Laboratories that run liquid chromatography lose hours each day to diluting, mixing and injecting samples by hand. They need a gantry sample preparation robot: a bench-top autosampler that works a syringe over plates, vials, wash ports and valves, changes between three syringe tools by itself, and runs unattended overnight. It is sold from a catalogue to laboratories that will rearrange it, so each station must come off from the front without disturbing the others.

It handles ANSI/SLAS plates (127.76 × 85.48 mm, up to 41 mm high), 2 mL vials (11.6 × 32 mm) and 10 mL vials (22.5 × 46 mm) with magnetic caps, and syringes of 100 µL and 2.5 mL with 57 mm needles. It also turns three injection valves and a selector. Solvents drip and evaporate near it. The needle must not drop when power fails. IEC 61010-1 applies.

The maker assembles and tests instruments, has its own lathes, machining centres and 3D printers, and buys castings, sheet metal, mouldings, extrusions, gears, springs, rubber, circuit boards and coating from subcontractors.

| Target | Value |
|---|---|
| Needle travel, across × front to back × vertical | 1090 × 255 × 420 mm |
| Speeds, same order | 500, 400, 1000 mm/s |
| Load at the head, tool and vial | 0.55 kg |
| Plunger force | 80 N |
| Valve torque | 1.2 N m |
| Bench space with all motion, width × depth × height | at most 1500 × 900 × 850 mm |
| Mass | at most 45 kg |
| Cooled store | at least 10 plates, 15 °C below the room |
| Open store | at least 90 small and 12 large vials |
| Supply | 36 V DC, 330 W |
| Volume | 400 a year |
| Factory cost | under €9,000 |

---

**What the head asks of the frame**

I budget 3.5 kg for the head and 3 kg for arm and carriage. With the 0.55 kg load, X moves about 7 kg. The worst static case is the head fully forward, its weight some 310 mm ahead of the X guide. In Z, slide and load weigh 19 N.

**A beam that carries everything**

A base plate with the gantry and stations bolted to it would be simple. At 1200 × 700 × 10 mm in aluminium it weighs 23 kg, half the mass limit, and it fixes where stations stand. A portal with beams front and rear would be stiff, but its front beam bars the operator's way. I choose one beam on two legs, 240 mm above the bench, with a dovetail underneath. Every station hooks onto the dovetail and is held by jaws, each with one M4 screw reached from the front.

The tray's three full racks, 15 N centred 262 mm ahead of the rear claw, add 15 × 262 / 67 = 59 N to its front jaw.

The beam is a 6063-T6 extrusion, with a closed torsion box under the rail and a cable trough behind. A second extrusion covers top and front, so drips stay out. The carriage leaves through a slot at the rear.

**Long travel on one rail**

A 12 mm screw of 10 mm lead would have to turn at 3000 rpm for 500 mm/s. Over a 1.1 m span it whirls at about 1100. A 6 mm toothed belt on a 24-tooth pulley moves 48 mm a turn and needs 625 rpm. The 0.4 N m motor gives 0.4 / 0.00764 = 52 N. Reaching full speed within 50 mm takes 2.5 m/s² × 7 kg = 18 N plus friction.

One size 15 miniature rail with two blocks is enough. The forward head and arm make about 13.5 N m of roll. As a couple over the 15 mm rail, that is 450 N a block against a 4.61 kN rating. At full speed the carriage brings 0.9 J to an end buffer of 400 N/mm, which gives about 2.1 mm.

**An arm that withdraws**

A fixed arm would always project over the drawers. Here the whole arm slides back across the carriage, on a size 12 rail under its ceiling. Fully forward, the front block carries about 300 N against 2.84 kN. The same motor drives an 18-tooth, module 0.8 pinion in an acetal rack: 0.4 / 0.0072 = 56 N, against 19 N to bring 7 kg to 400 mm/s in 30 mm.

**A vertical axis inside a closed tower**

A third profile rail needs a milled seat, and no cutter reaches along the inside of a closed 520 mm tower. So two hardened 6 mm rods are bonded into extruded seats while a gauge holds them parallel. The slide runs on four grooved rollers, 77 mm apart vertically; eccentric bushes set the right-hand pair.

Motor and pinion are those of Y. At 10 m/s² the loaded slide, 2 kg, needs 20 + 19 − 8 = 31 N, with an elastic cord carrying at least 8 N. The motor gives 56 N. Its spring-applied brake holds 0.32 / 0.0072 = 44 N against 19 N, even if the cord breaks.

**Holding a tool against its own plunger**

Magnets alone are the simplest tool holder, but two of 8 × 3 mm cannot resist 80 N. Two shoulder studs in keyholes take the force instead, one on each side of the syringe. The magnets only draw the tool home, and a sprung pin latches it. The head lands 8 mm behind a parked tool and slides forward; a long dowel in the park station lifts the latch.

The plunger's 0.1 N m motor turns a screw of 2 mm lead. At 30% efficiency that gives 2π × 0.1 / 0.002 × 0.3 = 94 N.

A 57 mm needle of 0.72 mm bends easily, so two telescoping guides follow it through 45 mm. A light spring presses them down, and a sensor reads their travel.

**Cold plates without drawer motors**

Six drawers in one stack at 65 mm pitch need 390 mm, and only 240 mm is free under the beam. Two stacks of three drawers, two plates each, hold 12. The cost aim rules out six drawer drives: a magnet on the needle guide takes a steel button and the Y axis pulls the drawer. The magnet holds an estimated 25 N, against the slides' hold-in of 2 × 5 N and the catch magnets, whose pull is still to be measured; the gasket needs about 5 N to squeeze.

Each liner sits in foam and hangs on four screws through plastic spacers. Two thermoelectric modules cool it, and its floor falls to a drain. A 70 °C cut-out on the heat sink is in series with them. Much of each stack lies behind the legs, so two rubber feet under its rear bear on the bench.

**Valves and wash**

Three valve drives hang in one column and one beside it. The lower two stand 84 mm forward, so that a tool's drawer hook passes the loop above. A 36 mm gear motor gives 1.5 N m. In the polypropylene wash block each solvent well spills into its own gutter; the gutters meet only at the drain, 10 mm below the weirs.

**Processes for 400 a year**

The beam alone uses 470 m of section a year, so dies pay. One section makes both legs and the tray's post; another makes all five valve and pump cases. Rail seats are milled after extrusion, each against a shoulder. Parts that locate others are milled from 6061-T6, with related bores made in one set-up. The motor hood, cooler covers and motor plates are laser-cut sheet.

Vial racks, end caps, the tower cap and the terminal's shells are moulded ABS or polypropylene, with draft. The stack frames are milled from ABS plate, which avoids a large tool for 800 pieces.

Motors, rails, slides, valves, pumps, syringes, cooling modules and connectors are bought.

**Cables that roll**

A flat cable rolls in each of beam, arm and tower, with a gas tube beside it, so few wires cross each joint. Small boards on a CAN bus sit near their motors. The terminal's Stop key is normally closed and holds a relay. Pressing the key drops the relay, which cuts the drives' supply, brakes the motors through a resistor and lets Z's brake fall in.

With 7 kg moving at up to 500 mm/s, a key among other keys is not enough. A latching emergency button with a 40 mm head sits below the terminal, on a yellow bracket under the terminal's holder, 94 mm to the left of the head's farthest reach. Its lead enters through the beam's floor and puts it in series with the key, so that either one drops the relay.

**Building and servicing**

The beam gets its rail, main board, belt and carriage, then its cover and caps. Arm, legs, stacks and tower follow. The slide drops between the rods from above before the bridge and cap close the tower. The remaining stations are clamped on after that. The terminal's holder follows, then the emergency button on its bracket, then the terminal. For service, taking off the right end cap and the left cap's two upper screws frees the beam's cover.

**Check against the brief**

| Target | Verdict |
|---|---|
| Travel | Met at nominal sizes only, with nothing to spare: 1090 × 255 × 420 mm, each axis just touching its end buffers, so each needs a longer guide or shorter buffers to cover tolerances; the small tool's needle tip runs from 9 to 429 mm above the bench. Missed with the large tool: its tip, 12 mm lower, would start 3 mm below the bench, so the head must sit higher |
| Speeds | Force is sufficient by calculation; to be tested |
| Head load 0.55 kg | Met in drives, brake and the X and Y rails by the figures above; the Z rollers are to be tested |
| Plunger 80 N | Missed at rated torque by calculation: 94 N at the screw, but the syringe sits 22 mm to one side of it. In the holder's 31 mm guide, at a friction coefficient of 0.2, that costs 2 × 0.2 × 80 × 22 / 31 = 23 N, so the screw would have to give 103 N. It needs a stronger motor, then a test |
| Valve torque | Met at the gear motor, 1.5 N m rated; the grip of the two set screws that hold the valve's body is to be tested |
| Bench space | Met: about 1330 × 770 × 770 mm, terminal and full travel included |
| Mass | Estimated 38 kg, perhaps 41 with every slide and seal; to be weighed |
| Cooled store | 12 plates, met; about 18 °C below the room estimated, to be tested |
| Vials | Met: 108 small, 15 large; the rearmost small row lies right at the end of Y's travel, with no margin |
| Three tools, magnetic caps | Met: three parking slots; ring magnets in the needle guides |
| Stations off from the front | Met for the jaw screws, which face forward; missed for the bus plugs of stacks, wash station and valves, which are at the beam's rear, and for each stack's supply plug and drain hose. Before release, each bus lead needs a coupling at its station's end, and leads and hoses must be long enough to come forward with the station and be parted there; how their slack stays clear of the moving motor hood has to be worked out |
| No needle drop | Met at rest: 44 N against 19 N; how far a moving slide runs on until the brake stops it must be worked out from the brake's closing time |
| Power | Not yet shown: 317 W by calculation, only 13 W under the limit and without converter losses; normal use and full load to be measured. Above 330 W, the controller must also throttle the coolers. Three axis motors at 1.7 A, the plunger's and four valve motors at 0.7 A: 8.6 A × 36 V = 310 W. Pumps, Z's brake and gas valve 14 W, coolers 108 W, fans 4 W: 436 W before the boards and display, too much if all ran at rating together. So the controller keeps Z still while X or Y runs, and turns only one valve at a time: 436 − 61 − 76 = 299 W, which makes each sample take a little longer. The eleven boards, display included, add at most 11 × 3.3 V × 0.5 A = 18 W |
| Overnight running, IEC 61010-1 | To be tested after a second, monitored Stop relay is added: one welded contact would now defeat both stops |
| Solvents | Open: acetonitrile attacks ABS and polycarbonate, so exposed ABS parts and the tower's window need a resistant plastic; ignition of vapour is to be assessed |
| Cost | Not costed; shared sections and motors, and drawers without drives, serve it |

The model does not yet have the bus-lead couplings with their longer leads and hoses, nor the other changes that the table asks for.

Some other weak spots stay open. The rails have no seals beyond the covers; their blocks need wipers. On the main board the left bus plug resembles two others, kept apart only by distance, 179 mm or more; it needs a key of its own.

design.py (build123d, millimetres) builds the pieces and their assembly, and ends with product, the parts list, where each made piece names the folder of its shop programs. Its other words: bodies: what moves as one, the first standing still; joins: how the copies of a body hold; joints: a tree, each at 0 in the pose drawn; stops: copies that meet at the end of a range; couples: gears, screws, belts and cables; followers: pushed along until they touch; springs: their two ends; cables: drawn only; order: each copy with the way it comes from, and how far; show: about six seconds of the product at work; limbs: a latch, tab or flap that bends as part of its piece; carries: the load of its use; yearly: how many are made in a year; spec: the ratings, loads, sizes and flows of such a product; drives: what moves each axis; tools: tool points with their payload. Part 1 of 6:

FILE: design.py
"""Gantry sample preparation robot with tool changer: long beam, set up for liquid chromatography."""

import functools
import math
from collections import defaultdict
from contextlib import contextmanager

from build123d import *


# Travels, and where the axes stand
X_TRAVEL, Y_TRAVEL, Z_TRAVEL, PLUNGER_TRAVEL, DRAWER_TRAVEL, VALVE_TURN, SELECTOR_TURN = 1090, 255, 420, 60, 235, 60, 300
ARM_X, Z_DOWN, DRAWER_OUT = -267, 134, 131

# Threads, and the holes that go with them
PITCH = {2.5: 0.45, 3: 0.5, 4: 0.7, 5: 0.8, 6: 1.0, 8: 1.0, 16: 1.0}
CLEAR = {2.5: 2.9, 3: 3.4, 4: 4.5, 5: 5.5}
COUNTERBORE = {2.5: 4.8, 3: 6.2, 4: 8, 5: 9.5}
COUNTERSUNK_HEAD = 2.24  # x d, ISO 10642
SHEET, DRAFT, MOULDED_WALL, BOARD_T, SPACER_H, LEAD_IN = 1.5, 1, 2.5, 1.6, 5, 0.3
DOWEL_HOLE, GLUE_PLAY, SLIDING_FIT, MAGNET_SEAT = 2.97, 0.04, 0.03, 8.1  # a 3 m6 pin is pressed in; round seats take retaining compound
CLIP_W, CLIP_L, CLIP_LIFT, CLIP_EARS, FLAT_IN_CLIP, TUBE_IN_CLIP = 16, 10, 2, 22, -2, 4  # flat cable and gas tube lie side by side in each clip
BUS_D, BUS_LIFT = 5.2, 3.8  # the round bus cable, and its height in a clip

# Beam: x along it from its middle, y back from its face, z up from its underside
BEAM_L, BEAM_D, BEAM_H, BEAM_Z, CAP_T, CAP_FLOOR, CROWN, COVER_T = 1205, 90, 92, 240, 15, 3, 2.5, 2
BEAM_END = BEAM_L / 2 - CAP_T
BEAM_PORTS, COVER_PORTS = [(6.5, 9.5), (83.5, 9.5)], [(6.5, 84), (83.5, 84)]
LAMP, LAMP_SEAT = (6.5, 21), 3.15  # from the cap's outer face, and above its underside
BOX_TOP, BOX_BACK, FLOOR_T, LEDGE_Y, REAR_WALL, SOCKET_WALL = 57, 36, 4, 83.5, 3, 10  # torsion box and cable trough
DOVETAIL_FRONT, DOVETAIL_BACK, DOVETAIL_H, DOVETAIL_ANGLE = 14, 81, 4, 55
DOVETAIL_LEAN = DOVETAIL_H / math.tan(math.radians(DOVETAIL_ANGLE))
SOCKET_Z = 15.5  # the motor hood passes 4.7 above the plugs
SOCKET_X = {"terminal": -440, "stack 1": -250, "stack 2": -40, "interface": 125, "network": 150, "power": 175, "wash": 462, "valve 1": 480, "valve 3": 498, "valve 4": 516, "valve 2": 534}
GAS_X, GAS_VALVE_L, GAS_WAY, GAS_SEAL = 70, 28, (18, 3), (4.8, 0.7)  # the gas inlet with its valve, its way through the receiver, and a seat that grips an O-ring 3 x 1
CABLE_SHELF_X, CABLE_SHELF_Y, SHELF_POST_H, SHELF_POSTS = (40, 536), (41, 68), 35, [(x, 45) for x in (100, 192, 490)]

# Profile rails, miniature 15 and 12
RAIL_15 = dict(w=15, h=10, waist=12.6, pitch=40, top=16, gap=4, block_w=32, block_l=42.1, steel_l=26.7, holes=(20, 25), deep=4)
RAIL_12 = dict(w=12, h=8, waist=10, pitch=25, top=13, gap=3, block_w=27, block_l=34.7, steel_l=21.7, holes=(15, 20), deep=3.5)
RAIL_SINK, BUFFER_L, BUMPER_L = 4.5, 12.5, 3
X_RAIL_Y, SEAT_STOCK, SHOULDER_W, SHOULDER_H = 26, 0.4, 3, 1.5  # each rail lies on a milled seat, against a milled shoulder
X_BLOCK = BEAM_END - X_TRAVEL / 2 - RAIL_15["block_l"] / 2
END_STOP_Y, END_STOP_W, END_STOP_T, END_STOP_NECK, TONGUE_L, TONGUE_H, TONGUE_TOP = 11, 16, 5, 9, 30, 12, BOX_TOP - 3  # its tongue lies under the torsion box's roof
END_STOP_SCREWS, X_BUFFER_AT, X_BUFFER_L = (-7, -23), (14, BOX_TOP + 11), 7  # outward from the beam's end; in the beam's y and z

# Axis motors (NEMA 17 face), belt (GT2) and racks
MOTOR_W, MOTOR_L, MOTOR_HOLES, MOTOR_PILOT, SHAFT_D, SHAFT_L, MOTOR_NM, MOTOR_PEAK, MOTOR_THREAD = 42, 50, 31, 22, 5, 17, 0.4, 0.55, 4.5
BRAKE_D, BRAKE_L = 39, 14  # behind the Z motor
PLATE_T, PULLEY_X, PULLEY_Y, PULLEY_TEETH, BELT_PITCH, BELT_W, BELT_Z = 3, 565, 58, 24, 2, 6, 68.5
PULLEY_R, BELT_LAND, BELT_BACK = PULLEY_TEETH * BELT_PITCH / (2 * math.pi), 0.25, 0.38
MODULE, PINION_TEETH, PINION_HUB, PINION_FACE, BACKLASH, RACK_W, RACK_SCREW_LINE = 0.8, 18, 8, 8, 0.08, 10, 5
PINION_R, TOOTH = MODULE * PINION_TEETH / 2, MODULE * math.pi
Y_RACK_TEETH, Z_RACK_TEETH, RACK_SPARE = 109, 175, 4  # spare: teeth beyond the pinion at the start of its travel

# Carriage and saddle, in the beam's y and z
CARRIAGE_W, CARRIAGE_TOP, CARRIAGE_BOTTOM, CARRIAGE_BACK, BRIDGE_UNDER, X_FLANGE = 72, 93, 64, 126, 74.5, 6.5
Y_MOTOR_Y, SADDLE_T, Y_RAIL_X, CABLE_SLOT, CABLE_WAY_Y = 121, 10, -22, (8, 23, 93.5, 100.5), 96.5
POST_X, POST_FRONT, POST_BACK, POST_TOE, X_LOOP_Y = -13, 69, 77, (44, 49), 59  # the post that takes the X cable from under the belt
CABLE_POST_SCREWS = [(POST_X + x, (POST_FRONT + POST_BACK) / 2) for x in (-4, 4)]
SADDLE_Z = CARRIAGE_TOP + PLATE_T
SADDLE_BOLTS = [(x, y) for x in (-29, 29) for y in (101, 119)]
Y_PLATE_SCREWS, HOOD_SCREWS = [(-29, 110), (29, 110)], [(110, 68), (110, 78)]
BELT_CLAMP_SCREWS = [(x, PULLEY_Y - PULLEY_R + 5) for x in (-3.5, 3.5)]
HOOD_BOTTOM, HOOD_BACK, STANDOFF_D = 27, 150, 5.4

# Arm: x from its middle, y as the beam's, z up from its lower edge
ARM_W, ARM_H, ARM_FRONT, ARM_BACK, ARM_CAP_T, ARM_WALL, ARM_Z, CEILING_T = 88, 56, 22, 386, 6, 2.2, 338, 4
CEILING = BEAM_Z + SADDLE_Z + SADDLE_T + RAIL_12["top"] - ARM_Z
ARM_PORTS = [(x, z) for x in (-32, 20) for z in (29, 48.5)]
Y_RAIL_ENDS = (ARM_FRONT + BUMPER_L, ARM_BACK - BUFFER_L)
Y_BLOCKS = (Y_RAIL_ENDS[0] + RAIL_12["block_l"] / 2, Y_RAIL_ENDS[1] - Y_TRAVEL - RAIL_12["block_l"] / 2)
Y_RACK_SCREWS = [(PINION_R + RACK_SCREW_LINE, 135 + 60 * k) for k in range(5)]
ARM_CABLE_SLOT = (27, 33, 5, 20)
HEAD_SCREWS, HEAD_PINS = [(-24, 8), (-24, 40), (0, 24)], [(-8, 8), (-8, 46)]  # two pins and three screws

# Tower: x and y from the needle, z up from its foot
NEEDLE_X, NEEDLE_Y, TOWER_Z, TOWER_L, TOWER_WALL, TOWER_CAP_H, WING_CAP_H, FOOT_PLATE_T = ARM_X - 6, -60, 225, 520, 2.5, 25, 19, 2
TOWER_LEFT, TOWER_FRONT, TOWER_BACK, WING_ROOT, WING_TIP = -36.5, -40, 105, 32, 70
WEB_FRONT, WEB_BACK, BEAM_NOTCH, ARM_NOTCH = 53, 57, 110, 170
WINDOW_RIGHT, WINDOW_BACK, WINDOW_H, PANE_T = 22, 36, 230, 2
Z_ROD_D, ROD_PLAY, Z_ROD_Y, Z_RODS_X, Z_PINION_X = 6, 0.3, 45, (-28, 47), 30
TOWER_END_SCREWS, TOWER_CAP_SCREWS = [(-30, 53), (44.5, 53.5)], [(-22, TOWER_L - 6), (8, TOWER_L - 6)]
Z_RACK_SCREWS = [(Z_PINION_X - PINION_R - RACK_SCREW_LINE, z) for z in (65, 105, 210, 335, 460)]
KEY_WAY = (8, 72)  # across, and how far forward it cuts the wing's rear flank
ROLLER_D, ROLLER_W, ROLLER_REACH, ROLLER_SPACER = 17, 8, 10.3, 2  # reach: from the rod's axis to the roller's
BUSH_D, BUSH_THROW, BUSH_FLANGE, BUSH_FLANGE_T, BUSH_FLATS, WING_SEAT = 9, 0.5, 13, 2.5, 11, (64.5, -24)
CORD_X, CORD_D, CORD_ROLLER, BRIDGE_T, EYE_T, EYE_L = -6, 3, (53.5, 10), 5, 1, 14
CORD_WRAP = ROLLER_REACH - Z_ROD_D / 2 + CORD_D / 2
CORD_RETURN, CORD_ANCHOR = (CORD_X - CORD_WRAP, 183), (CORD_X - 2 * CORD_WRAP, 490)  # a second roller and the cord's end, behind the web

# Z slide and tools: x and y from the needle, z up from the top of the tool plate
TOOL_Z, CHASSIS_FRONT, CHASSIS_T, CHASSIS_H, RECEIVER_T, Z_MOTOR_Z = 272, 33, 6, 188, 12, 147
CHASSIS_BACK = CHASSIS_FRONT + CHASSIS_T
ROLLERS = [(x, z) for z in (TOWER_Z + BUMPER_L + ROLLER_D / 2 + Z_DOWN - TOOL_Z, TOWER_Z + TOWER_L - BUMPER_L - ROLLER_D / 2 - Z_TRAVEL + Z_DOWN - TOOL_Z)
           for x in (Z_RODS_X[0] + ROLLER_REACH, Z_RODS_X[1] - ROLLER_REACH)]
LEAD_SCREW, PLUNGER_ROD, LEAD, NUT_SCREWS = (-13, 18), (4, 22), 2, 14
SMALL_MOTOR_W, SMALL_MOTOR_L, SMALL_MOTOR_HOLES, SMALL_MOTOR_THREAD, BRACKET_Z, BRACKET_T, HOLDER_T = 28, 45, 23, 3.5, 118, 8, 10  # NEMA 11
RECEIVER_SCREWS, BRACKET_SCREWS, CORD_POST = [(-22, 6), (14, 6)], [(-18, BRACKET_Z + 3), (-8, BRACKET_Z + 3)], (CORD_X, 20)
SHIELD_X, SHIELD_Y, SHIELD_T, SHIELD_SCREW, SHIELD_TOP_SCREWS = (-25, 16), -31.5, 1, (-1, 6), [(-20, 36), (10, 36)]
TOOL_MAGNETS, TOOL_STUDS, PARK_PINS, CONTACTS = [(14, 14.5), (-23, -20.5)], [(16.5, -16), (-22, 13)], [(-17.5, -26.5), (15, -26.5)], (11, -26.5)
LATCH, LATCH_STROKE, SUNK_IN, CONTACT_PITCH = PARK_PINS[0], 3, 0.2, 3  # magnets and board lie under the faces that meet
LOCK_SLIDE, MAGNET_LEAD, STUD_D, STUD_L, STUD_HEAD = 8, 1, 4, 3, 7  # the head lands behind a parked tool and slides forward to lock it
BUTTON_D, BUTTON_H, BUTTON_NECK, FORK_T, FORK_ROOM, FORK_SCREWS = 7, 3, 4.8, 5.5, 0.8, [(-7, 1.5), (7, 1.5)]
TOOL_LEFT, TOOL_RIGHT, TOOL_FRONT, TOOL_PLATE_T, TOOL_H, COLUMN_RIGHT, COLUMN_Y, SHELF_T = -29, 22, -33, 8, 64, -13, (-10.5, 16), 6
GUIDE_ROD, STAY, COLUMN_SCREWS = (-22, 0), (-17.5, 11), [(-16.5, -7), (-25, 7)]
COLLAR_D, COLLAR_H, BARREL_TOP, BUTTON_TOP, SLEEVE_D, SLEEVE_TOP, ROD_D, ROD_TOP, STAY_D = 28, 10, 7, 27, 7, 12, 5, 33, 6
UPPER_TRAVEL, LOWER_TRAVEL, GUIDE_ARM_T, GUIDE_FOOT_T, NOSE_H, HUB_L, NEEDLE_L, LARGE_EXTRA = 25, 20, 4, 10, 10, 8, 57, 12
NOSE_RECESS, CUP_RECESS = 1.5, 3  # cones that centre a vial's cap
HOOK_SCREW, HOOK_REACH, HOOK_STEP, HOOK_MAGNET_Z, HOOK_W = (2, 12.5), 47.5, 3, 7, 13
PUSHER_D, PUSHER_CUP_H, SPRING_D, SPRING_WIRE, SPRING_COILS, SPRING_FREE = 3, 4, 7.8, 0.7, 38, 101
GUIDE_SENSOR, GUIDE_SENSOR_W, GUIDE_SENSOR_L = (-13, -1), 6, 58  # reads a magnet on the pusher

# Clamps and what hangs from them: x from the module's middle, y as the beam's
CLAMP_H, CLAMP_WIDE, CLAMP_NARROW, JAW_FRONT, JAW_BACK, CLAMP_HOLES, JAW_SCREW_Z, STACK_JAW_FRONT = 16, 29, 23, 2, 17, (38, 62), -7, 7.5
CLAMP_Z, WIDE_SINK, NARROW_SINK = BEAM_Z - CLAMP_H, 6, 8
LEG_X, POST_W, POST_Y, POST_PORTS, FOOT_W, FOOT_H, FOOT_CHAMFER, FOOT_Y, PAD_H = (-412, 546), 28, (8, 68), (14, 38, 62), 30, 16, 1, (-180, 130), 4
PARK_X, PARK_LEFT, PARK_RIGHT, PARK_FRONT, PARK_BOTTOM, PARK_SHELF, PARK_WALL = -486, -24, 43, -322, 165, 180, 8
PARK_SLOTS, PARK_SLOT_Y, PARK_SLOT_END, HOOK_WAY, PARK_CLAMPS, TEACH_POINT = [-77 - 95 * k for k in range(3)], (COLUMN_Y[0] - 1, COLUMN_Y[1] + 1), 19, (-7, 52), (-12.5, 28), (4, -311.5)
PARK_LEDGE, PARK_LEDGE_DEEP, PARK_CORNER = (14, 6), 5, 2.5
TRAY_X, TRAY_SIDES, TRAY_Y, TRAY_BOTTOM, TRAY_TOP, TRAY_NECK, SEAT_DEEP = 122, (-66, 70), (-315, -47), 83, 99, 106, 2
RACK_SEATS = [-94 - 87.5 * k for k in range(3)]
PLATE_L, PLATE_W, PLATE_CORNER, WELL_PITCH, WELL_PLATE_H = 127.76, 85.48, 3.18, 9, 41  # ANSI/SLAS microplate
SEAT_PLAY, SEAT_CORNER = 0.6, 1.7  # takes the standard's largest plate with its sharpest corners
VIAL_RACK_H, VIAL_RACK_FLOOR, VIAL_RACK_WALL, WELL_MOUTH = 16, 2, 1.5, 0.4
SMALL_VIALS, LARGE_VIALS = dict(d=11.6, h=32, cap=11, count=(9, 6), pitch=(13.6, 13.6), empty=0), dict(d=22.5, h=46, cap=18, count=(5, 3), pitch=(24.8, 27.5), empty=5)

# Drawer stack: z from the bench
STACK_X, STACK_W, STACK_BOTTOM, STACK_TOP, STACK_CLAMPS = (-252, -39), 196, 8, 238, (-51, 51)
FRAME_FRONT, FRAME_BACK, SHELL_FRONT, LINER_BACK, COLD_T, REAR_T, COOLER_BACK, INSULATION_T = -4, 14.5, 5.5, 318.5, 4, 10, 398, 15
STACK_BACK, LID_Z, LINER_BOTTOM, THIN_FOAM_T, CLAMP_SPACER_Y = LINER_BACK + COLD_T + REAR_T, CLAMP_Z - SHEET, 18, 8, (19, 85)
LINER_TOP = LID_Z - THIN_FOAM_T
DRAWERS_Z = [25 + 65 * k for k in range(3)]
FRONT_W, FRONT_H, FRONT_T, BUTTON_X, FRONT_SCREW_X, BUTTON_Z, BUTTON_T = 187, 63, 3, 83, 61.5, 20, 2.5
DRAWER_W, DRAWER_BACK, DRAWER_T, DRAWER_H, DRAWER_WALL, DRAWER_LIFT, PLUG_BACK, PLATE_SEATS = 136, 316, 6, 17, 3.5, 4, 8, (52, 140)
PLUG_SCREWS, THERMAL_BREAK, CATCH_DEEP = [(-45, 3.5), (45, 3.5)], 3, 4
DRAWER_WINDOWS = [(84, 62, 0, y) for y in PLATE_SEATS] + [(104, 104, 0, 250)]  # cold air reaches the plates from below
SLIDE_W, SLIDE_H, SLIDE_L, SLIDE_FRONT, SLIDE_Z, RUNNER_SCREWS, CHANNEL_SCREWS = 8, 20, 300, 15, 9, (34, 165, 296), (52, 148, 278)  # ball slides
OPENING_W, OPENING_Z, GASKET_W, GASKET_Z, GASKET_T, GASKET_SEAT = 150, (3, 57), 157, (0.3, 61), 3, 2.2
LINER_HALF, LINER_WALL, FLOOR_FALL, DRAIN_BORE, STACK_FEET = DRAWER_W / 2 + SLIDE_W, 2.8, 2, 3.6, [(-70, 310), (70, 310)]
DRAIN = (0, LINER_BOTTOM + LINER_WALL + DRAIN_BORE / 2)
LINER_PORTS = [(x, z) for x in (-83, 83) for z in (70, 200)]
SHELL_SCREWS_Y, SHELL_SCREW_X, SHELL_SCREW_Z, SHELL_MIDDLE = (SHELL_FRONT + REAR_T / 2, STACK_BACK - REAR_T / 2), 30, 120, (SHELL_FRONT + STACK_BACK) / 2
LID_SCREWS, LID_CLIP_Y = [(x, STACK_BACK - REAR_T / 2) for x in STACK_CLAMPS], 290
SINK_Z, SINK_W, SINK_BASE, SINK_H, PELTIER_X, PELTIER_T, FAN_W, FAN_T, FAN_HOLES, COOLER_W = 101, 100, 6, 35, 23, 4, 92, 25, 82.5, 170
FIN_T, FIN_PITCH, FINS_A_SIDE, FIRST_FIN = 2, 7.3, 7, 5
SINK_SIDE = FIRST_FIN + (FINS_A_SIDE - 1) * FIN_PITCH + FIN_T / 2
PELTIER_W, THERMISTOR_Z, CUT_OUT, SINK_WINDOW, COOLER_GASKET_T = 40, SINK_Z + 36, (6, SINK_Z + 20), (SINK_W + 4, SINK_W + 12), 6
SINK_SCREWS, COOLER_SCREWS, COOLER_BOARD_Z = [(0, SINK_Z - 15), (0, SINK_Z + 15)], [(x, z) for x in (-91.5, 91.5) for z in (45, 180)], 187

# Valve drives and wash station: x and z from the valve's axis, y from the front of the case
CASE_W, CASE_BOTTOM, CASE_TOP, CASE_ROOF, CASE_FLOOR, VALVE_CASE_L, PUMP_CASE_L, SLOT_Z = 60, -25, 41, 5, 5, 150, 70, 20
CASE_PORTS = [(x, z) for x in (-25, 25) for z in (-20, 36)]
TIE_RODS, CASE_GROMMET = [CASE_PORTS[0], CASE_PORTS[3]], (0, 27)
VALVE_X, VALVE_Y, VALVE_FORWARD, LINK_T, VALVE_PLATE_T = (420, 494), -16, 84, 3, 8
ROOF_SCREWS, STUDS, STUD_ROD_L, CASE_BOSS = [(0, y - VALVE_Y) for y in CLAMP_HOLES], [(x, y) for x in (-20.5, 20.5) for y in (96, 138)], 150, 9
HALL_Z, HALL_SLOT, HALL_DEEP = 12, (5, 26), 4.5
GEARBOX_D, GEARBOX_PILOT, GEARBOX_PCD, FLANGE_D, FLANGE_SEAT, FLANGE_T, FLANGE_SCREWS, COLLAR_END, VALVE_D, VALVE_L, VALVE_SPIGOT = 36, 20, 28, 46, 2, 3, [(-19.5, 0), (19.5, 0)], -44, 29, 30, 24
SPIGOT_FLATS, SPIGOT_SCREW = 22, 5
VALVE_PORTS = [(8 * math.cos(math.radians(60 * k)), 8 * math.sin(math.radians(60 * k))) for k in range(6)]
NEEDLE_PORT_Y = COLLAR_END - VALVE_L + 8
GEAR_MOTOR_L, PUMP_L, PUMP_PORTS_Y, PUMP_DRAINS, PUMP_VENTS = 110.5, 42, (7, 18), [(0, 12.5), (0, 35), (0, 58)], [(-13, 27), (13, 27)]
WASH_X, WASH_Y, WASH_ARM_W, WASH_ARM_END, WASH_ARM_UNDER, WASH_BLOCK_L, WASH_BLOCK_H, PUMP_FRONT_T = 274, 5, 30, -227, 11, 74, 85, 6
WASH_ARM_SCREWS, WASH_BLOCK_SCREWS = [(-9, 32), (9, 32)], [(0, -159), (0, -221)]
WASH_WELLS, WASTE_WELL, WASH_PORTS_Z, PUMPS_X, PUMP_SCREWS_Z = [(-7.5, -205), (7.5, -205)], (0, -183), -21, (-12, 12), (-9, 11)
WEIR_DEEP, GUTTER_DEEP, GUTTER_W = 5, 15, 6.5

# Terminal: x across, y up its face, z toward the reader from the seam of its shells
TERMINAL_AT, TERMINAL_LEAN, TERMINAL_W, TERMINAL_H, TERMINAL_FRONT, TERMINAL_BACK, TERMINAL_WALL = (-675, 14, 268), 15, 76, 174, 8, 14, 2
SCREEN, SCREEN_Y, WHEEL_Y, WHEEL_D, KEY_X, KEY_ROWS, KEY_H = (56, 78), 36, -48, 38, (5.5, 28.5), (-14, -27.5), 11
WHEEL_RIM, WHEEL_RIM_DEEP, KEYPAD_T = 16, 0.6, 1.5
TERMINAL_SCREWS, HOLDER_STUDS, STRIP_T, HOLDER_STRIP_SCREWS = [(x, y) for x in (-30, 30) for y in (-79, 80)], [(-20, -4), (20, -4)], 4, [(-578, 45), (-578, 68), (-550, 57)]
HANGER_D, HANGER_PLAY = 4, 0.4
HOLDER_DEEP, EMERGENCY_AT, EMERGENCY_DEEP = 40, (-28, -111), 28  # the holder is deep enough for a hard blow on the emergency button, which stands in the terminal's frame
EMERGENCY_SCREWS, EMERGENCY_WAY = [(-703, 38), (-686, 38)], (-526, 70.5)  # its bracket's screws, and its lead's way through the beam's floor, behind the rolling cable

# Boards: outline and mounting holes about their middles
MAIN_BOARD, MAIN_BOARD_AT, MAIN_HOLES = (250, 37), (325, 57), [(x, y) for x in (-121, -40, 40, 121) for y in (-14, 14)]
NODE_BOARD, NODE_HOLES = (69.6, 55), [(x, y) for x in (-29, 29) for y in (-21, 21)]
VALVE_BOARD = (VALVE_CASE_L - 0.4, NODE_BOARD[1])
HEAD_BOARD, HEAD_BOARD_AT, HEAD_HOLES = (44, 90), (33, 78.5), [(x, y) for x in (-15, 15) for y in (-40, 40)]
MAIN_PLUGS = {"power": (-112, 0), "left bus": (-107, 13.5), "left lamp": (-91, 13.5), "network": (-90, -13.5), "interface": (2, -13.5), "gas": (14, -13.5), "axes": (72, -13.5), "right lamp": (12, 13.5),
              "right bus": (107, 13.5), "motor": (114, -1.5)}
GAS_POLES = 3  # JST PH with its middle pole empty, so that the gas valve's 36 V plug and a lamp's two-pole plug can't change places
NODE_PLUGS, NODE_WAY = {"in": (-3, -22.8), "on": (16, -22.8), "drive": (0, 22.8)}, (-24, 0)
COOLER_GROMMET, COOLER_INLET = [(NODE_PLUGS[plug][0], COOLER_BOARD_Z - NODE_PLUGS[plug][1]) for plug in ("in", "on")]
HEAD_PLUGS = {"bus": (0, 39), "Z": (-4, 31), "P": (-4, 23), "brake": (15, 31), "guide": (-14, -31), "tool": (-4, -39)}
VALVE_PLUGS = {"bus": (62, 0), "motor": (50, 0), "index": (-60, 0)}
TERMINAL_BOARD, TOOL_BOARD, TOOL_BOARD_AT = (69, 168), (32, 9), (3, CONTACTS[1])


# ---------------------------------------------------------------- sketches and features

WAYS = {"+X": (1, 0, 0), "-X": (-1, 0, 0), "+Y": (0, 1, 0), "-Y": (0, -1, 0), "+Z": (0, 0, 1), "-Z": (0, 0, -1)}
FACING = {"-Z": Rot(0, 0, 0), "+Z": Rot(180, 0, 0), "+Y": Rot(90, 0, 0), "-Y": Rot(-90, 0, 0), "+X": Rot(0, -90, 0), "-X": Rot(0, 90, 0)}
HANGING = (Align.CENTER, Align.CENTER, Align.MAX)


def outline(*corners, r=0):
    """A sketch through corners (x, y) or (x, y, radius); ("arc", x, y) bows the side through that point. r rounds the other corners."""
    with BuildSketch() as sketch:
        with BuildLine():
            for k, corner in enumerate(corners):
                before, after = corners[k - 1], corners[(k + 1) % len(corners)]
                if corner[0] == "arc":
                    ThreePointArc(before[:2], corner[1:], after[:2])
                elif after[0] != "arc":
                    Line(corner[:2], after[:2])
        make_face()
        for x, y, *radius in corners:
            if x != "arc" and (radius := radius[0] if radius else r):
                fillet(sketch.vertices().sort_by_distance((x, y, 0))[0], radius)
    return sketch.sketch


def rect(x0, x1, y0, y1, r=0):
    (x0, x1), (y0, y1) = sorted((x0, x1)), sorted((y0, y1))
    return outline((x0, y0), (x1, y0), (x1, y1), (x0, y1), r=r)


def centred(w, h, x=0, y=0, r=0):
    return rect(x - w / 2, x + w / 2, y - h / 2, y + h / 2, r)


def discs(d, points=((0, 0),)):
    with BuildSketch() as sketch:
        with Locations(*points):
            Circle(d / 2)
    return sketch.sketch


def slot(w, x, y, run):
    """Round-ended, from (x, y) along y."""
    with BuildSketch() as sketch:
        with Locations((x, y + run / 2)):
            SlotCenterToCenter(abs(run), w, rotation=90)
    return sketch.sketch


def shape(*plus, minus=(), within=None, then=(), ports=(), port_d=3.3):
    """Sketches joined, less others, with more added and screw ports opened."""
    with BuildSketch() as sketch:
        for faces, mode in ((plus, Mode.ADD), (minus, Mode.SUBTRACT), (then, Mode.ADD), ([within] if within else (), Mode.INTERSECT), ([discs(port_d, ports)] if ports else (), Mode.SUBTRACT)):
            for face in faces:
                add(face, mode=mode)
    return sketch.sketch


def grown(sketch, by):
    with BuildSketch() as larger:
        add(sketch)
        offset(amount=by, kind=Kind.INTERSECTION)
    return larger.sketch


def folded(path, t):
    """Section of sheet of thickness t that lies left of the path, with bends of inner radius t."""
    runs = [(Vector(*b) - Vector(*a)).normalized() for a, b in zip(path, path[1:])]
    near, far = [], []
    for point, a, b in zip(path, runs[:1] + runs, runs + runs[-1:]):
        left = Vector(-a.Y - b.Y, a.X + b.X) * (t / (1 + a.dot(b)))
        turn = a.cross(b).Z
        radii = (0, 0) if abs(turn) < 1e-6 else (2 * t, t) if turn > 0 else (t, 2 * t)
        near.append((*point, radii[0]))
        far.append((point[0] + left.X, point[1] + left.Y, radii[1]))
    return outline(*near, *far[::-1])


def grid(count, pitch, x=0, y=0):
    return [(x + (i - (count[0] - 1) / 2) * pitch[0], y + (j - (count[1] - 1) / 2) * pitch[1]) for j in range(count[1]) for i in range(count[0])]


def square(side, x=0, y=0):
    return grid((2, 2), (side, side), x, y)


def across(axis, level):
    """The plane across an axis: its sketches are drawn in (y, z), (x, z) or (x, y)."""
    return {"X": Plane.YZ.offset(level), "Y": Plane.XZ.offset(-level), "Z": Plane.XY.offset(level)}[axis]


def pad(sketch, axis, start, end, mode=Mode.ADD):
    return extrude(across(axis, start) * sketch, amount=abs(end - start), dir=WAYS[("+" if end > start else "-") + axis], mode=mode)


def pocket(sketch, axis, start, end):
    return pad(sketch, axis, start, end, Mode.SUBTRACT)


def drafted(sketch, start, end, mode=Mode.ADD, angle=DRAFT):
    """A moulded pad along z that narrows from start to end."""
    return loft([across("Z", start) * sketch, across("Z", end) * grown(sketch, -abs(end - start) * math.tan(math.radians(angle)))], ruled=True, mode=mode)


def turned(*profile, mode=Mode.ADD):
    """Revolves corners (radius, z) about z."""
    return revolve(Plane.XZ * outline(*profile), Axis.Z, mode=mode)


def at(way, level, points):
    """Places on a face for holes, and for the screws in them, that go in along way."""
    return [Pos(across(way[1], level).from_local_coords((a, b))) * FACING[way] for a, b in points]


HOLE_TABLE = []  # kind, place, diameter and depth of each hole, for the drills


def holes(places, d, deep, kind="plain"):
    HOLE_TABLE.extend((kind, place, d, deep) for place in places)
    with Locations(*places):
        Cylinder(d / 2, deep, align=HANGING, mode=Mode.SUBTRACT)


def drilled(places, d, deep):
    """Blind holes that end in the drill's point."""
    holes(places, d, deep, "pointed")
    with Locations(*[place * Pos(0, 0, -deep) for place in places]):
        Cone(0, d / 2, 0.3 * d, align=HANGING, mode=Mode.SUBTRACT)


def tapped(places, m, deep):
    """Blind threads, drilled two pitches deeper."""
    drilled(places, m - PITCH[m], deep + 2 * PITCH[m])
    holes(places, m, deep, "tapped")


def threaded(places, m, deep):
    """Threads through a wall, or in a screw port."""
    holes(places, m, deep, "threaded")


def sunk(places, across_mouth):
    HOLE_TABLE.extend(("sunk", place, across_mouth, across_mouth / 2) for place in places)
    with Locations(*places):
        Cone(0, across_mouth / 2, across_mouth / 2, align=HANGING, mode=Mode.SUBTRACT)


def reamed(places, d, deep, blind=False):
    """Fitting holes with a lead-in."""
    if blind:
        drilled(places, round(d - 0.2, 1), deep + 0.6)
    holes(places, d, deep, "reamed")
    sunk(places, d + 2 * LEAD_IN)


def counterbored(places, m, deep, sink):
    holes(places, CLEAR[m], deep)
    holes(places, COUNTERBORE[m], sink)


def countersunk(places, m, deep):
    holes(places, CLEAR[m], deep)
    sunk(places, COUNTERSUNK_HEAD * m)


def flatted(d, flat):
    """Section of a shaft with a flat toward +x."""
    return shape(discs(d), minus=[rect(d / 2 - flat, d, -d, d)])


def hexagon(flats):
    with BuildSketch() as sketch:
        RegularPolygon(flats / 2, 6, major_radius=False)
    return sketch.sketch


def crowned(left, right, top, bottom=0, crown=CROWN, r=3):
    """The outline that beam and arm share: upright sides under a gently arched top."""
    return outline((left, bottom), (right, bottom), (right, top - crown, r), ("arc", (left + right) / 2, top), (left, top - crown, r))


def rail_holes(rail, start, end):
    count = int((end - start - 12) // rail["pitch"]) + 1
    return [x for x, _ in grid((count, 1), (rail["pitch"], 0), (start + end) / 2)]


def board(size, mounting=(), d=3.2):
    with BuildPart() as card:
        pad(centred(*size, r=1), "Z", 0, BOARD_T)
        if mounting:
            holes(at("-Z", BOARD_T, mounting), d, BOARD_T)
    return card.part


def moved(points, x, y):
    return [(a + x, b + y) for a, b in points]


X_RAIL_SCREWS = [(x, X_RAIL_Y) for x in rail_holes(RAIL_15, -BEAM_END, BEAM_END)]
Y_RAIL_SCREWS = [(Y_RAIL_X, y) for y in rail_holes(RAIL_12, *Y_RAIL_ENDS)]
X_BLOCK_SCREWS = [p for side in (-1, 1) for p in grid((2, 2), RAIL_15["holes"], side * X_BLOCK, X_RAIL_Y)]
Y_BLOCK_SCREWS = [p for y in Y_BLOCKS for p in grid((2, 2), RAIL_12["holes"][::-1], Y_RAIL_X, y)]
LEDGE_SCREWS = [(x, LEDGE_Y - PULLEY_Y) for x in (-15, 15)]  # from a pulley's axis
JACK_TAB, JACK_SCREW = PULLEY_X - BEAM_END - 5.5, (BOX_BACK - 1.2 - PULLEY_Y, -12)
HOOD_BOARD_AT = (0, HOOD_BACK - 2 - NODE_BOARD[1] / 2)
ARM_IN_TOWER = (ARM_X - NEEDLE_X, ARM_Z - TOWER_Z)
X_SHOULDER, Y_SHOULDER = X_RAIL_Y - RAIL_15["w"] / 2, Y_RAIL_X - RAIL_12["w"] / 2
FLOOR_CLAMP_SCREWS, TOE_CLAMP_SCREWS = (grid((1, 2), (0, CLIP_EARS), x, X_LOOP_Y) for x in (0, POST_X))
CONTACT_PINS = grid((4, 1), (CONTACT_PITCH, 0))
KEY_HOLES = [(ROLLERS[1][0], z) for z in (BUMPER_L + ROLLER_D / 2, TOWER_L - BUMPER_L - ROLLER_D / 2)]  # behind the right rollers at the ends of their travel


# ---------------------------------------------------------------- beam and X drive

def beam_section():
    """Dovetail underneath, torsion box in front, cable trough behind"""
    front, inner, rise = COVER_T + 0.2, BEAM_D - REAR_WALL, DOVETAIL_H + 2.5
    body = outline((front, 0), (7, 0), (7, DOVETAIL_H), (DOVETAIL_FRONT + DOVETAIL_LEAN, DOVETAIL_H), (DOVETAIL_FRONT, 0), (DOVETAIL_BACK, 0),
                   (DOVETAIL_BACK - DOVETAIL_LEAN, DOVETAIL_H), (inner, DOVETAIL_H), (inner, 0), (BEAM_D, 0), (BEAM_D, CARRIAGE_BOTTOM - 1),
                   (inner + 0.5, CARRIAGE_BOTTOM - 1), (inner + 0.5, BOX_TOP), (80, BOX_TOP), (80, BOX_TOP - 5), (inner, BOX_TOP - 5, 1), (inner, SOCKET_Z + 6, 1),
                   (BEAM_D - SOCKET_WALL, SOCKET_Z + 6, 2), (BEAM_D - SOCKET_WALL, rise), (76, rise, 1), (76, FLOOR_T), (BOX_BACK, FLOOR_T, 1), (BOX_BACK, BOX_TOP), (front, BOX_TOP))
    box = outline((front + 2.5, 13.5), (10.4, 13.5), (10.4, rise), (19.5, rise), (19.5, FLOOR_T), (BOX_BACK - 2.5, FLOOR_T), (BOX_BACK - 2.5, BOX_TOP - 5.5),
                  (17, BOX_TOP - 5.5), (17, TONGUE_TOP), (front + 2.5, TONGUE_TOP), r=1)
    seat = [rect(X_SHOULDER, BOX_BACK, BOX_TOP - 1, BOX_TOP + SEAT_STOCK), rect(X_SHOULDER - SHOULDER_W, X_SHOULDER + SEAT_STOCK, BOX_TOP - 1, BOX_TOP + SHOULDER_H)]
    return shape(body, minus=[box], then=seat, ports=BEAM_PORTS)


def make_beam():
    with BuildPart() as beam:
        pad(beam_section(), "X", -BEAM_END, BEAM_END)
        pocket(rect(X_SHOULDER, BOX_BACK + 1, BOX_TOP, BOX_TOP + SHOULDER_H + 1), "X", -BEAM_END, BEAM_END)  # the rail's seat
        threaded(at("+X", -BEAM_END, BEAM_PORTS) + at("-X", BEAM_END, BEAM_PORTS), 4, 12)
        threaded(at("-Z", BOX_TOP, X_RAIL_SCREWS), 3, 5.5)
        countersunk(at("-Z", BOX_TOP, [(side * (BEAM_END + x), END_STOP_Y) for side in (-1, 1) for x in END_STOP_SCREWS]), 3, BOX_TOP - TONGUE_TOP)
        threaded(at("-Z", BOX_TOP, moved(LEDGE_SCREWS, PULLEY_X, PULLEY_Y) + moved(LEDGE_SCREWS, -PULLEY_X, PULLEY_Y)), 3, 5)
        threaded(at("+Z", 0, moved(MAIN_HOLES, *MAIN_BOARD_AT) + SHELF_POSTS + FLOOR_CLAMP_SCREWS), 3, FLOOR_T)
        threaded(at("+Z", 0, HOLDER_STRIP_SCREWS), 4, FLOOR_T)
        holes(at("+Z", 0, [EMERGENCY_WAY]), 8, FLOOR_T)
        threaded(at("-Y", BEAM_D, [(x, SOCKET_Z) for x in SOCKET_X.values()]), 8, SOCKET_WALL)
        threaded(at("-Y", BEAM_D, [(GAS_X, SOCKET_Z)]), 5, SOCKET_WALL)
    return beam.part


def beam_cover_section():
    skin = crowned(0, BEAM_D, BEAM_H)
    room = crowned(COVER_T, BEAM_D - COVER_T, BEAM_H - COVER_T, -1, r=1)
    slot = rect(BEAM_D / 2, BEAM_D + 1, -1, 81)  # the carriage's way out at the rear
    bosses = [rect(1, 10.2, 80.4, BEAM_H + 2, 2), rect(79.8, BEAM_D - 1, 80.4, BEAM_H + 2, 2), rect(1, 6, BOX_TOP, BOX_TOP + COVER_T)]
    return shape(skin, minus=[room, slot], then=bosses, within=skin, ports=COVER_PORTS)


def make_beam_cover():
    """With its four screws and one end cap off, it slides out along the beam and lays belt, motor and main board open."""
    with BuildPart() as cover:
        pad(beam_cover_section(), "X", -BEAM_END, BEAM_END)
        threaded(at("+X", -BEAM_END, COVER_PORTS) + at("-X", BEAM_END, COVER_PORTS), 4, 12)
    return cover.part


def end_cap_room():
    w, (port, low), (_, high), boss = 2, BEAM_PORTS[0], COVER_PORTS[0], 5.3
    side = [(w, w, 0.5), (w, low - boss, 0.5), (port + boss, low - boss, 5), (port + boss, low + boss, 5), (w, low + boss, 1), (w, high - boss, 1), (port + boss, high - boss, 5), (port + boss, BEAM_H - w - 1.3, 1)]
    with BuildPart() as room:
        drafted(outline(*side, ("arc", BEAM_D / 2, BEAM_H - w), *[(BEAM_D - y, z, r) for y, z, r in side[::-1]]), 0, CAP_T - MOULDED_WALL, angle=0.6)
    return room.part


def make_end_cap(lamp=True):
    """Drawn in the beam's section, z outward. Both ends take the same cap: the left one's lamp faces the rear."""
    with BuildPart() as cap:
        drafted(crowned(0, BEAM_D, BEAM_H, bottom=0.2), 0, CAP_T)
        add(end_cap_room(), mode=Mode.SUBTRACT)
        for port in BEAM_PORTS + COVER_PORTS:
            drafted(discs(COUNTERBORE[4], [port]), CAP_T, CAP_FLOOR, Mode.SUBTRACT)
            drafted(discs(CLEAR[4] + 0.2, [port]), CAP_FLOOR, 0, Mode.SUBTRACT)
        if lamp:
            holes(at("+X", 0, [(LAMP[1], CAP_T - LAMP[0])]), 3.1, 4)
    return cap.part


def make_end_stop():
    """Carries an X buffer inside the end cap, x outward from the beam's end; the cover's ledge slides past its neck"""
    back, bottom, neck, top = X_BUFFER_L + END_STOP_T, TONGUE_TOP - TONGUE_H, BOX_TOP + COVER_T + 0.5, X_BUFFER_AT[1] + 6
    with BuildPart() as end_stop:
        pad(outline((-TONGUE_L, bottom), (back, bottom), (back, top), (X_BUFFER_L, top), (X_BUFFER_L, neck + 1.5, 3.2), (3.5, neck - 1), (3.5, TONGUE_TOP, 3.2), (-TONGUE_L, TONGUE_TOP)),
            "Y", -END_STOP_W / 2, END_STOP_W / 2)
        for side in (-1, 1):
            pocket(rect(-TONGUE_L, back, bottom, neck), "Y", side * END_STOP_NECK / 2, side * END_STOP_W / 2)
        tapped(at("-Z", TONGUE_TOP, [(x, 0) for x in END_STOP_SCREWS]), 3, 8)
    return end_stop.part


def make_x_motor_plate():
    with BuildPart() as plate:
        pad(rect(-22, 22, -23.5, 29, 2), "Z", 0, PLATE_T)
        holes(at("-Z", PLATE_T, [(0, 0)]), MOTOR_PILOT + 0.3, PLATE_T)
        countersunk(at("-Z", PLATE_T, square(MOTOR_HOLES)), 3, PLATE_T)
        holes(at("-Z", PLATE_T, LEDGE_SCREWS), CLEAR[3], PLATE_T)
    return plate.part


def make_idler_plate():
    """A jack screw in its tab bears on the beam's end and draws the belt tight"""
    tab = JACK_TAB
    with BuildPart() as plate:
        pad(folded([(tab, -18), (tab, 0), (22, 0)], PLATE_T), "Y", -29, 29.2)
        pocket(rect(tab + PLATE_T + 1.5, 23, -30, -23.5), "Z", 0, PLATE_T)
        pocket(rect(-4.5, 30, POST_FRONT - PULLEY_Y - 1.5, 22, 2), "Z", 0, PLATE_T)  # the cable post runs in here
        holes(at("-Z", PLATE_T, [(0, 0)]), CLEAR[4], PLATE_T)
        for x, y in LEDGE_SCREWS:
            pocket(centred(8, CLEAR[3], x, y, 1.6), "Z", 0, PLATE_T)
        threaded(at("+X", tab - PLATE_T, [JACK_SCREW]), 3, PLATE_T)
    return plate.part


def make_cable_shelf():
    """The X cable's upper run slides up its ramp and along it, over the main board and its leads"""
    (start, end), ramp, slope = CABLE_SHELF_X, 20, math.radians(30)
    with BuildPart() as shelf:
        pad(folded([(start - ramp * math.cos(slope), -ramp * math.sin(slope)), (start, 0), (end, 0)], SHEET), "Y", *CABLE_SHELF_Y)
        holes(at("+Z", 0, SHELF_POSTS), CLEAR[3], SHEET)
    return shelf.part


def make_main_board():
    return board(MAIN_BOARD, MAIN_HOLES)


# ---------------------------------------------------------------- carriage, arm and Y drive

def make_carriage():
    half, seat = CARRIAGE_W / 2, BOX_TOP + RAIL_15["top"]
    with BuildPart() as carriage:  # from the blocks over the belt and out at the rear
        pad(outline((10, seat), (46, seat), (46, BRIDGE_UNDER), (POST_FRONT, BRIDGE_UNDER), (POST_FRONT, CARRIAGE_BOTTOM), (CARRIAGE_BACK, CARRIAGE_BOTTOM), (CARRIAGE_BACK, CARRIAGE_TOP),
                    (BEAM_D + 1.5, CARRIAGE_TOP), (BEAM_D + 1.5, 79.5), (79, 79.5), (79, 86), (43, 86), (43, seat + X_FLANGE), (10, seat + X_FLANGE)), "X", -half, half)
        pocket(rect(-22, 22, Y_MOTOR_Y - 21.5, CARRIAGE_BACK + 10, 5.5), "Z", CARRIAGE_BOTTOM, CARRIAGE_TOP)
        pocket(rect(CABLE_SLOT[0], 22, CABLE_SLOT[2], Y_MOTOR_Y, 3.2), "Z", CARRIAGE_BOTTOM, CARRIAGE_TOP)
        pocket(rect(POST_X - CLIP_W / 2, POST_X + CLIP_W / 2, POST_BACK, Y_MOTOR_Y, 2.2), "Z", CARRIAGE_BOTTOM, CARRIAGE_BOTTOM + 4)
        counterbored(at("-Z", 86, CABLE_POST_SCREWS), 3, 86 - CARRIAGE_BOTTOM, 5)
        holes(at("-Z", seat + X_FLANGE, X_BLOCK_SCREWS), CLEAR[3], X_FLANGE)
        counterbored(at("-Z", 86, BELT_CLAMP_SCREWS), 3, 86 - BRIDGE_UNDER, 5)
        holes(at("-Z", CARRIAGE_TOP, SADDLE_BOLTS), CLEAR[4], CARRIAGE_TOP - CARRIAGE_BOTTOM)
        tapped(at("-Z", CARRIAGE_TOP, Y_PLATE_SCREWS), 3, 6)
        tapped(at("+X", -half, HOOD_SCREWS) + at("-X", half, HOOD_SCREWS), 3, 6)
    return carriage.part


def make_cable_post():
    """Hangs between belt and ledge; its toe carries the moving end of the X cable under the belt"""
    toe, under = POST_TOE
    with BuildPart() as post:
        pad(outline((toe, under), (POST_BACK, under, 3), (POST_BACK, CARRIAGE_BOTTOM), (POST_FRONT, CARRIAGE_BOTTOM), (POST_FRONT, under + 4, 2.2), (toe, under + 4)), "X", POST_X - CLIP_W / 2, POST_X + CLIP_W / 2)
        tapped(at("-Z", CARRIAGE_BOTTOM, CABLE_POST_SCREWS), 3, 9)
        threaded(at("+Z", under, TOE_CLAMP_SCREWS[:1]), 3, 4)
        tapped(at("+Z", under, TOE_CLAMP_SCREWS[1:]), 3, 5)
    return post.part


def make_y_motor_plate():
    with BuildPart() as plate:
        pad(rect(-CARRIAGE_W / 2, CARRIAGE_W / 2, BEAM_D + 1.5 - Y_MOTOR_Y, 22, 2), "Z", 0, PLATE_T)
        holes(at("-Z", PLATE_T, [(0, 0)]), MOTOR_PILOT + 0.3, PLATE_T)
        countersunk(at("-Z", PLATE_T, square(MOTOR_HOLES) + moved(Y_PLATE_SCREWS, 0, -Y_MOTOR_Y)), 3, PLATE_T)
        holes(at("-Z", PLATE_T, moved(SADDLE_BOLTS, 0, -Y_MOTOR_Y)), CLEAR[4], PLATE_T)
        pocket(rect(CABLE_SLOT[0], CABLE_SLOT[1], -40, CABLE_SLOT[3] - Y_MOTOR_Y, 2), "Z", 0, PLATE_T)
    return plate.part


def make_saddle():
    """Its bolts have 0.5 of play in the carriage, by which the rack is set into the pinion"""
    with BuildPart() as saddle:
        pad(rect(-CARRIAGE_W / 2, CARRIAGE_W / 2, 28, CARRIAGE_BACK, 2), "Z", 0, SADDLE_T)
        pocket(centred(18, 40, 0, Y_MOTOR_Y + 11, 8.5), "Z", 0, SADDLE_T)
        pocket(rect(*CABLE_SLOT, 2.2), "Z", 0, SADDLE_T)
        pocket(rect(-2, 28, 36, 85, 6), "Z", 0, SADDLE_T)
        counterbored(at("+Z", 0, Y_BLOCK_SCREWS), 3, SADDLE_T, 3)
        threaded(at("+Z", 0, SADDLE_BOLTS), 4, SADDLE_T)
    return saddle.part


def make_motor_hood():
    half = CARRIAGE_W / 2
    with BuildPart() as hood:
        pad(folded([(-half, BEAM_D + 2), (-half, HOOD_BACK), (half, HOOD_BACK), (half, BEAM_D + 2)], SHEET), "Z", HOOD_BOTTOM + 5, SADDLE_Z)
        pad(folded([(HOOD_BACK, HOOD_BOTTOM + 10), (HOOD_BACK, HOOD_BOTTOM), (BEAM_D + 2, HOOD_BOTTOM)], SHEET), "X", 2 - half, half - 2)
        holes(at("+X", -half - SHEET, HOOD_SCREWS), CLEAR[3], CARRIAGE_W + 2 * SHEET)
        holes(at("-Z", HOOD_BOTTOM, moved(NODE_HOLES, *HOOD_BOARD_AT)), STANDOFF_D - 0.08, SHEET)
    return hood.part


def make_node_board():
    return board(NODE_BOARD, NODE_HOLES + [NODE_WAY])


def arm_outline():
    return crowned(-ARM_W / 2, ARM_W / 2, ARM_H, crown=2)


def arm_section():
    """Open underneath for the saddle, with a closed box above the rail's ceiling"""
    inner = ARM_W / 2 - ARM_WALL
    box = crowned(-inner, inner, ARM_H - ARM_WALL, CEILING + CEILING_T, 2, 1)
    bosses = [rect(x - 3.6, x + 3.6, *((CEILING + 1, z + 3.6) if z < 40 else (z - 3.6, ARM_H + 2)), 2) for x, z in ARM_PORTS]
    seat = [rect(Y_SHOULDER, Y_SHOULDER + RAIL_12["w"] + 1, CEILING - SEAT_STOCK, CEILING + 1), rect(Y_SHOULDER - SHOULDER_W, Y_SHOULDER + SEAT_STOCK, CEILING - SHOULDER_H, CEILING + 1)]
    return shape(arm_outline(), minus=[rect(-inner, inner, -2, CEILING, 1), box], then=bosses + seat, within=arm_outline(), ports=ARM_PORTS)


def make_arm():
    with BuildPart() as arm:
        pad(arm_section(), "Y", ARM_FRONT, ARM_BACK)
        pocket(rect(Y_SHOULDER, Y_SHOULDER + RAIL_12["w"] + 2, CEILING - SHOULDER_H - 1, CEILING), "Y", ARM_FRONT, ARM_BACK)  # the rail's seat
        threaded(at("+Y", ARM_FRONT, ARM_PORTS) + at("-Y", ARM_BACK, ARM_PORTS), 4, 12)
        threaded(at("+Z", CEILING, Y_RAIL_SCREWS + Y_RACK_SCREWS), 3, CEILING_T)
    return arm.part


def make_arm_cap():
    with BuildPart() as cap:
        pad(arm_outline(), "Y", 0, ARM_CAP_T)
        pocket(rect(-11, 11, 5, CEILING + 2, 3.2), "Y", 0, ARM_CAP_T / 2)  # room for the pinion while the buffer gives
        countersunk(at("-Y", ARM_CAP_T, ARM_PORTS), 4, ARM_CAP_T)
    return cap.part


def make_head_adapter():
    """Closes the arm's front end and stands inside the tower, against its web"""
    face = NEEDLE_Y + WEB_BACK
    with BuildPart() as adapter:
        pad(arm_outline(), "Y", ARM_FRONT - 2, ARM_FRONT)
        pad(rect(-38, 25.5, 1, 53.5, 3), "Y", face, ARM_FRONT - 2)
        pocket(rect(*ARM_CABLE_SLOT, 2.2), "Y", ARM_FRONT - 2, ARM_FRONT)
        counterbored(at("+Y", face, ARM_PORTS), 4, ARM_FRONT - face, ARM_FRONT - face - 8)
        tapped(at("+Y", face, HEAD_SCREWS), 4, 10)
        reamed(at("+Y", face, HEAD_PINS), DOWEL_HOLE, 8, blind=True)
    return adapter.part

def make_pinion():
    """Hub at z = 0, a tooth and the set screw toward +x"""
    base, root, tip = PINION_R * math.cos(math.radians(20)), PINION_R - 1.25 * MODULE, PINION_R + MODULE
    roll = lambda r: math.tan(a := math.acos(min(base / r, 1))) - a
    half = lambda r: (TOOTH / 2 - BACKLASH) / (2 * PINION_R) + roll(PINION_R) - roll(r)
    point = lambda r, angle: (r * math.cos(angle), r * math.sin(angle))
    corners = []
    for k in range(PINION_TEETH):
        middle = 2 * math.pi * k / PINION_TEETH
        flank = lambda side, r: point(r, middle + side * half(r))
        corners += [flank(-1, root), flank(-1, base), ("arc", *flank(-1, PINION_R + 0.2)), flank(-1, tip), flank(1, tip), ("arc", *flank(1, PINION_R + 0.2)), flank(1, base), flank(1, root)]
    with BuildPart() as pinion:
        turned((0, 0), (5.7, 0), (6, 0.3), (6, PINION_HUB), (0, PINION_HUB))
        pad(outline(*corners), "Z", PINION_HUB, PINION_HUB + PINION_FACE)
        reamed(at("+Z", 0, [(0, 0)]), SHAFT_D, PINION_HUB + PINION_FACE)
        threaded(at("-X", 6, [(0, PINION_HUB / 2)]), 3, 6)
    return pinion.part


def rack_bar(teeth):
    """Along x, pitch line on y = 0, teeth toward +y, a gap at x = 0; its seat is z = RACK_W."""
    lean = MODULE * math.tan(math.radians(20))
    gap = [(-TOOTH / 4 - lean, MODULE), (-TOOTH / 4 + 1.25 * lean, -1.25 * MODULE), (TOOTH / 4 - 1.25 * lean, -1.25 * MODULE), (TOOTH / 4 + lean, MODULE)]
    start, end = rack_ends(teeth)
    with BuildPart() as bar:
        with BuildSketch():
            Polygon((end, MODULE - RACK_W), (end, MODULE), *[(k * TOOTH + x, y) for k in range(-RACK_SPARE, teeth - RACK_SPARE) for x, y in gap][::-1], (start, MODULE), (start, MODULE - RACK_W), align=None)
        extrude(amount=RACK_W)
    return bar.part


def rack_ends(teeth):
    return -(RACK_SPARE + 0.5) * TOOTH, (teeth - RACK_SPARE - 0.5) * TOOTH


Z_RACK_START = TOOL_Z + Z_MOTOR_Z - round(Z_DOWN / TOOTH) * TOOTH - TOWER_Z  # a whole number of teeth under the pinion


def make_y_rack():
    with BuildPart() as rack:
        add(rack_bar(Y_RACK_TEETH))
        countersunk(at("+Z", 0, [(y - Y_MOTOR_Y, -RACK_SCREW_LINE) for _, y in Y_RACK_SCREWS]), 3, RACK_W)
    return rack.part


def make_z_rack():
    with BuildPart() as rack:
        add(rack_bar(Z_RACK_TEETH))
        threaded(at("+Z", 0, [(z - Z_RACK_START, -RACK_SCREW_LINE) for _, z in Z_RACK_SCREWS]), 3, RACK_W)
    return rack.part


# ---------------------------------------------------------------- tower

def tower_outline(inset=0, wing=True):
    """A bowed front, a step, and a wing that swells out to the right; without the wing, what the cap's raised part covers."""
    left, back, front = TOWER_LEFT + inset, TOWER_BACK - inset, TOWER_FRONT + inset
    radius = lambda r: max(r - inset, 0.8)
    step = WING_ROOT - inset
    right = [(step, front + 1, 0.8 + inset / 2), (WING_TIP - inset, front + 3, radius(3)), ("arc", 54.5 - inset * 1.05, 50), (WING_ROOT - 3 - inset * 0.65, back, radius(3))]
    return outline((left, back, radius(3)), (left, front, radius(2)), ("arc", -2, front - 6.5), (step, front - 8, radius(2)), *(right if wing else [(WING_ROOT - 4 - inset, back, radius(3))]))


@functools.cache
def tower_section():
    """The web carries the seats in which the two rods are bonded, and a rib behind the rack; two grooves take the window, and a flat in the wing a cable clip"""
    left, right = Z_RODS_X
    rack_back = Z_PINION_X - PINION_R + MODULE - RACK_W
    seat_front = Z_ROD_Y - Z_ROD_D / 2 - 1.7
    pane = TOWER_FRONT + TOWER_WALL
    inside = [rect(TOWER_LEFT, WING_TIP, WEB_FRONT, WEB_BACK), rect(TOWER_LEFT, left + 1.2, seat_front, WEB_BACK), rect(right - 1.2, WING_TIP, seat_front, WEB_BACK),
              rect(42, right, 50, WEB_BACK), rect(rack_back - 2.6, rack_back - 0.5, 46, WEB_BACK), rect(-31.5, -29.2, 36.5, Z_ROD_Y - 3.5),
              rect(WINDOW_RIGHT + 1, WING_ROOT - 1, pane - 2.3, pane + 4.7), rect(WING_SEAT[0], WING_TIP, pane, WING_SEAT[1] + 9)]
    groove = rect(WINDOW_RIGHT, WINDOW_RIGHT + 6, pane - 0.1, pane + PANE_T + 0.5)
    hollow = shape(tower_outline(), minus=[tower_outline(TOWER_WALL)], then=inside, within=tower_outline())
    return shape(hollow, minus=[groove, discs(Z_ROD_D + ROD_PLAY, [(left, Z_ROD_Y), (right, Z_ROD_Y)])])


def make_tower():
    with BuildPart() as tower:
        pad(tower_section(), "Z", 0, TOWER_L)
        pocket(rect(TOWER_LEFT - 1, WING_TIP, WEB_BACK, TOWER_BACK + 1), "Z", 0, BEAM_NOTCH)
        pocket(rect(TOWER_LEFT - 1, WING_TIP, ARM_FRONT - 2 - NEEDLE_Y, TOWER_BACK + 1), "Z", 0, ARM_NOTCH)
        pocket(rect(TOWER_LEFT - 1, WINDOW_RIGHT, TOWER_FRONT - 10, TOWER_FRONT + 6), "Z", 0, WINDOW_H)
        pocket(rect(TOWER_LEFT - 1, TOWER_LEFT + TOWER_WALL + 1, TOWER_FRONT, WINDOW_BACK), "Z", 0, WINDOW_H)
        web = WEB_BACK - WEB_FRONT
        countersunk(at("+Y", WEB_FRONT, moved(HEAD_SCREWS, *ARM_IN_TOWER)), 4, web)
        reamed(at("+Y", WEB_FRONT, moved(HEAD_PINS, *ARM_IN_TOWER)), 3.05, web)
        holes(at("-Y", TOWER_BACK, [CORD_ANCHOR, CORD_RETURN, *Z_RACK_SCREWS[2:]]), 8, TOWER_WALL)  # ways for the driver
        holes(at("-Y", WEB_BACK, Z_RACK_SCREWS), 3.9, web)  # the rack is set into the pinion
        threaded(at("-Y", WEB_BACK, [CORD_ANCHOR]), 3, web)
        threaded(at("-Y", WEB_BACK, [CORD_RETURN]), 5, web)
        holes(at("-Y", WEB_BACK, KEY_HOLES), 6, web)  # ways for the driver that locks the eccentrics
        pocket(discs(KEY_WAY[0], KEY_HOLES[1:]), "Y", KEY_WAY[1], TOWER_BACK)
        holes(at("-Y", TOWER_BACK, TOWER_CAP_SCREWS), 2.5, TOWER_WALL)
        tapped(at("+Z", 0, TOWER_END_SCREWS) + at("-Z", TOWER_L, TOWER_END_SCREWS), 2.5, 8)
    return tower.part


def tower_cap_body(inset):
    with BuildPart() as body:
        drafted(tower_outline(inset), 0, WING_CAP_H - inset)
        drafted(grown(tower_outline(inset, wing=False), -0.5), WING_CAP_H - inset - 1, TOWER_CAP_H - inset)
        top = TOWER_CAP_H - inset
        pocket(outline((TOWER_FRONT - 12, top - 3), ("arc", 30, top - 0.1), (TOWER_BACK + 4, top - 2.5), (TOWER_BACK + 4, top + 1), (TOWER_FRONT - 12, top + 1)), "X", TOWER_LEFT - 1, WING_TIP)
    return body.part
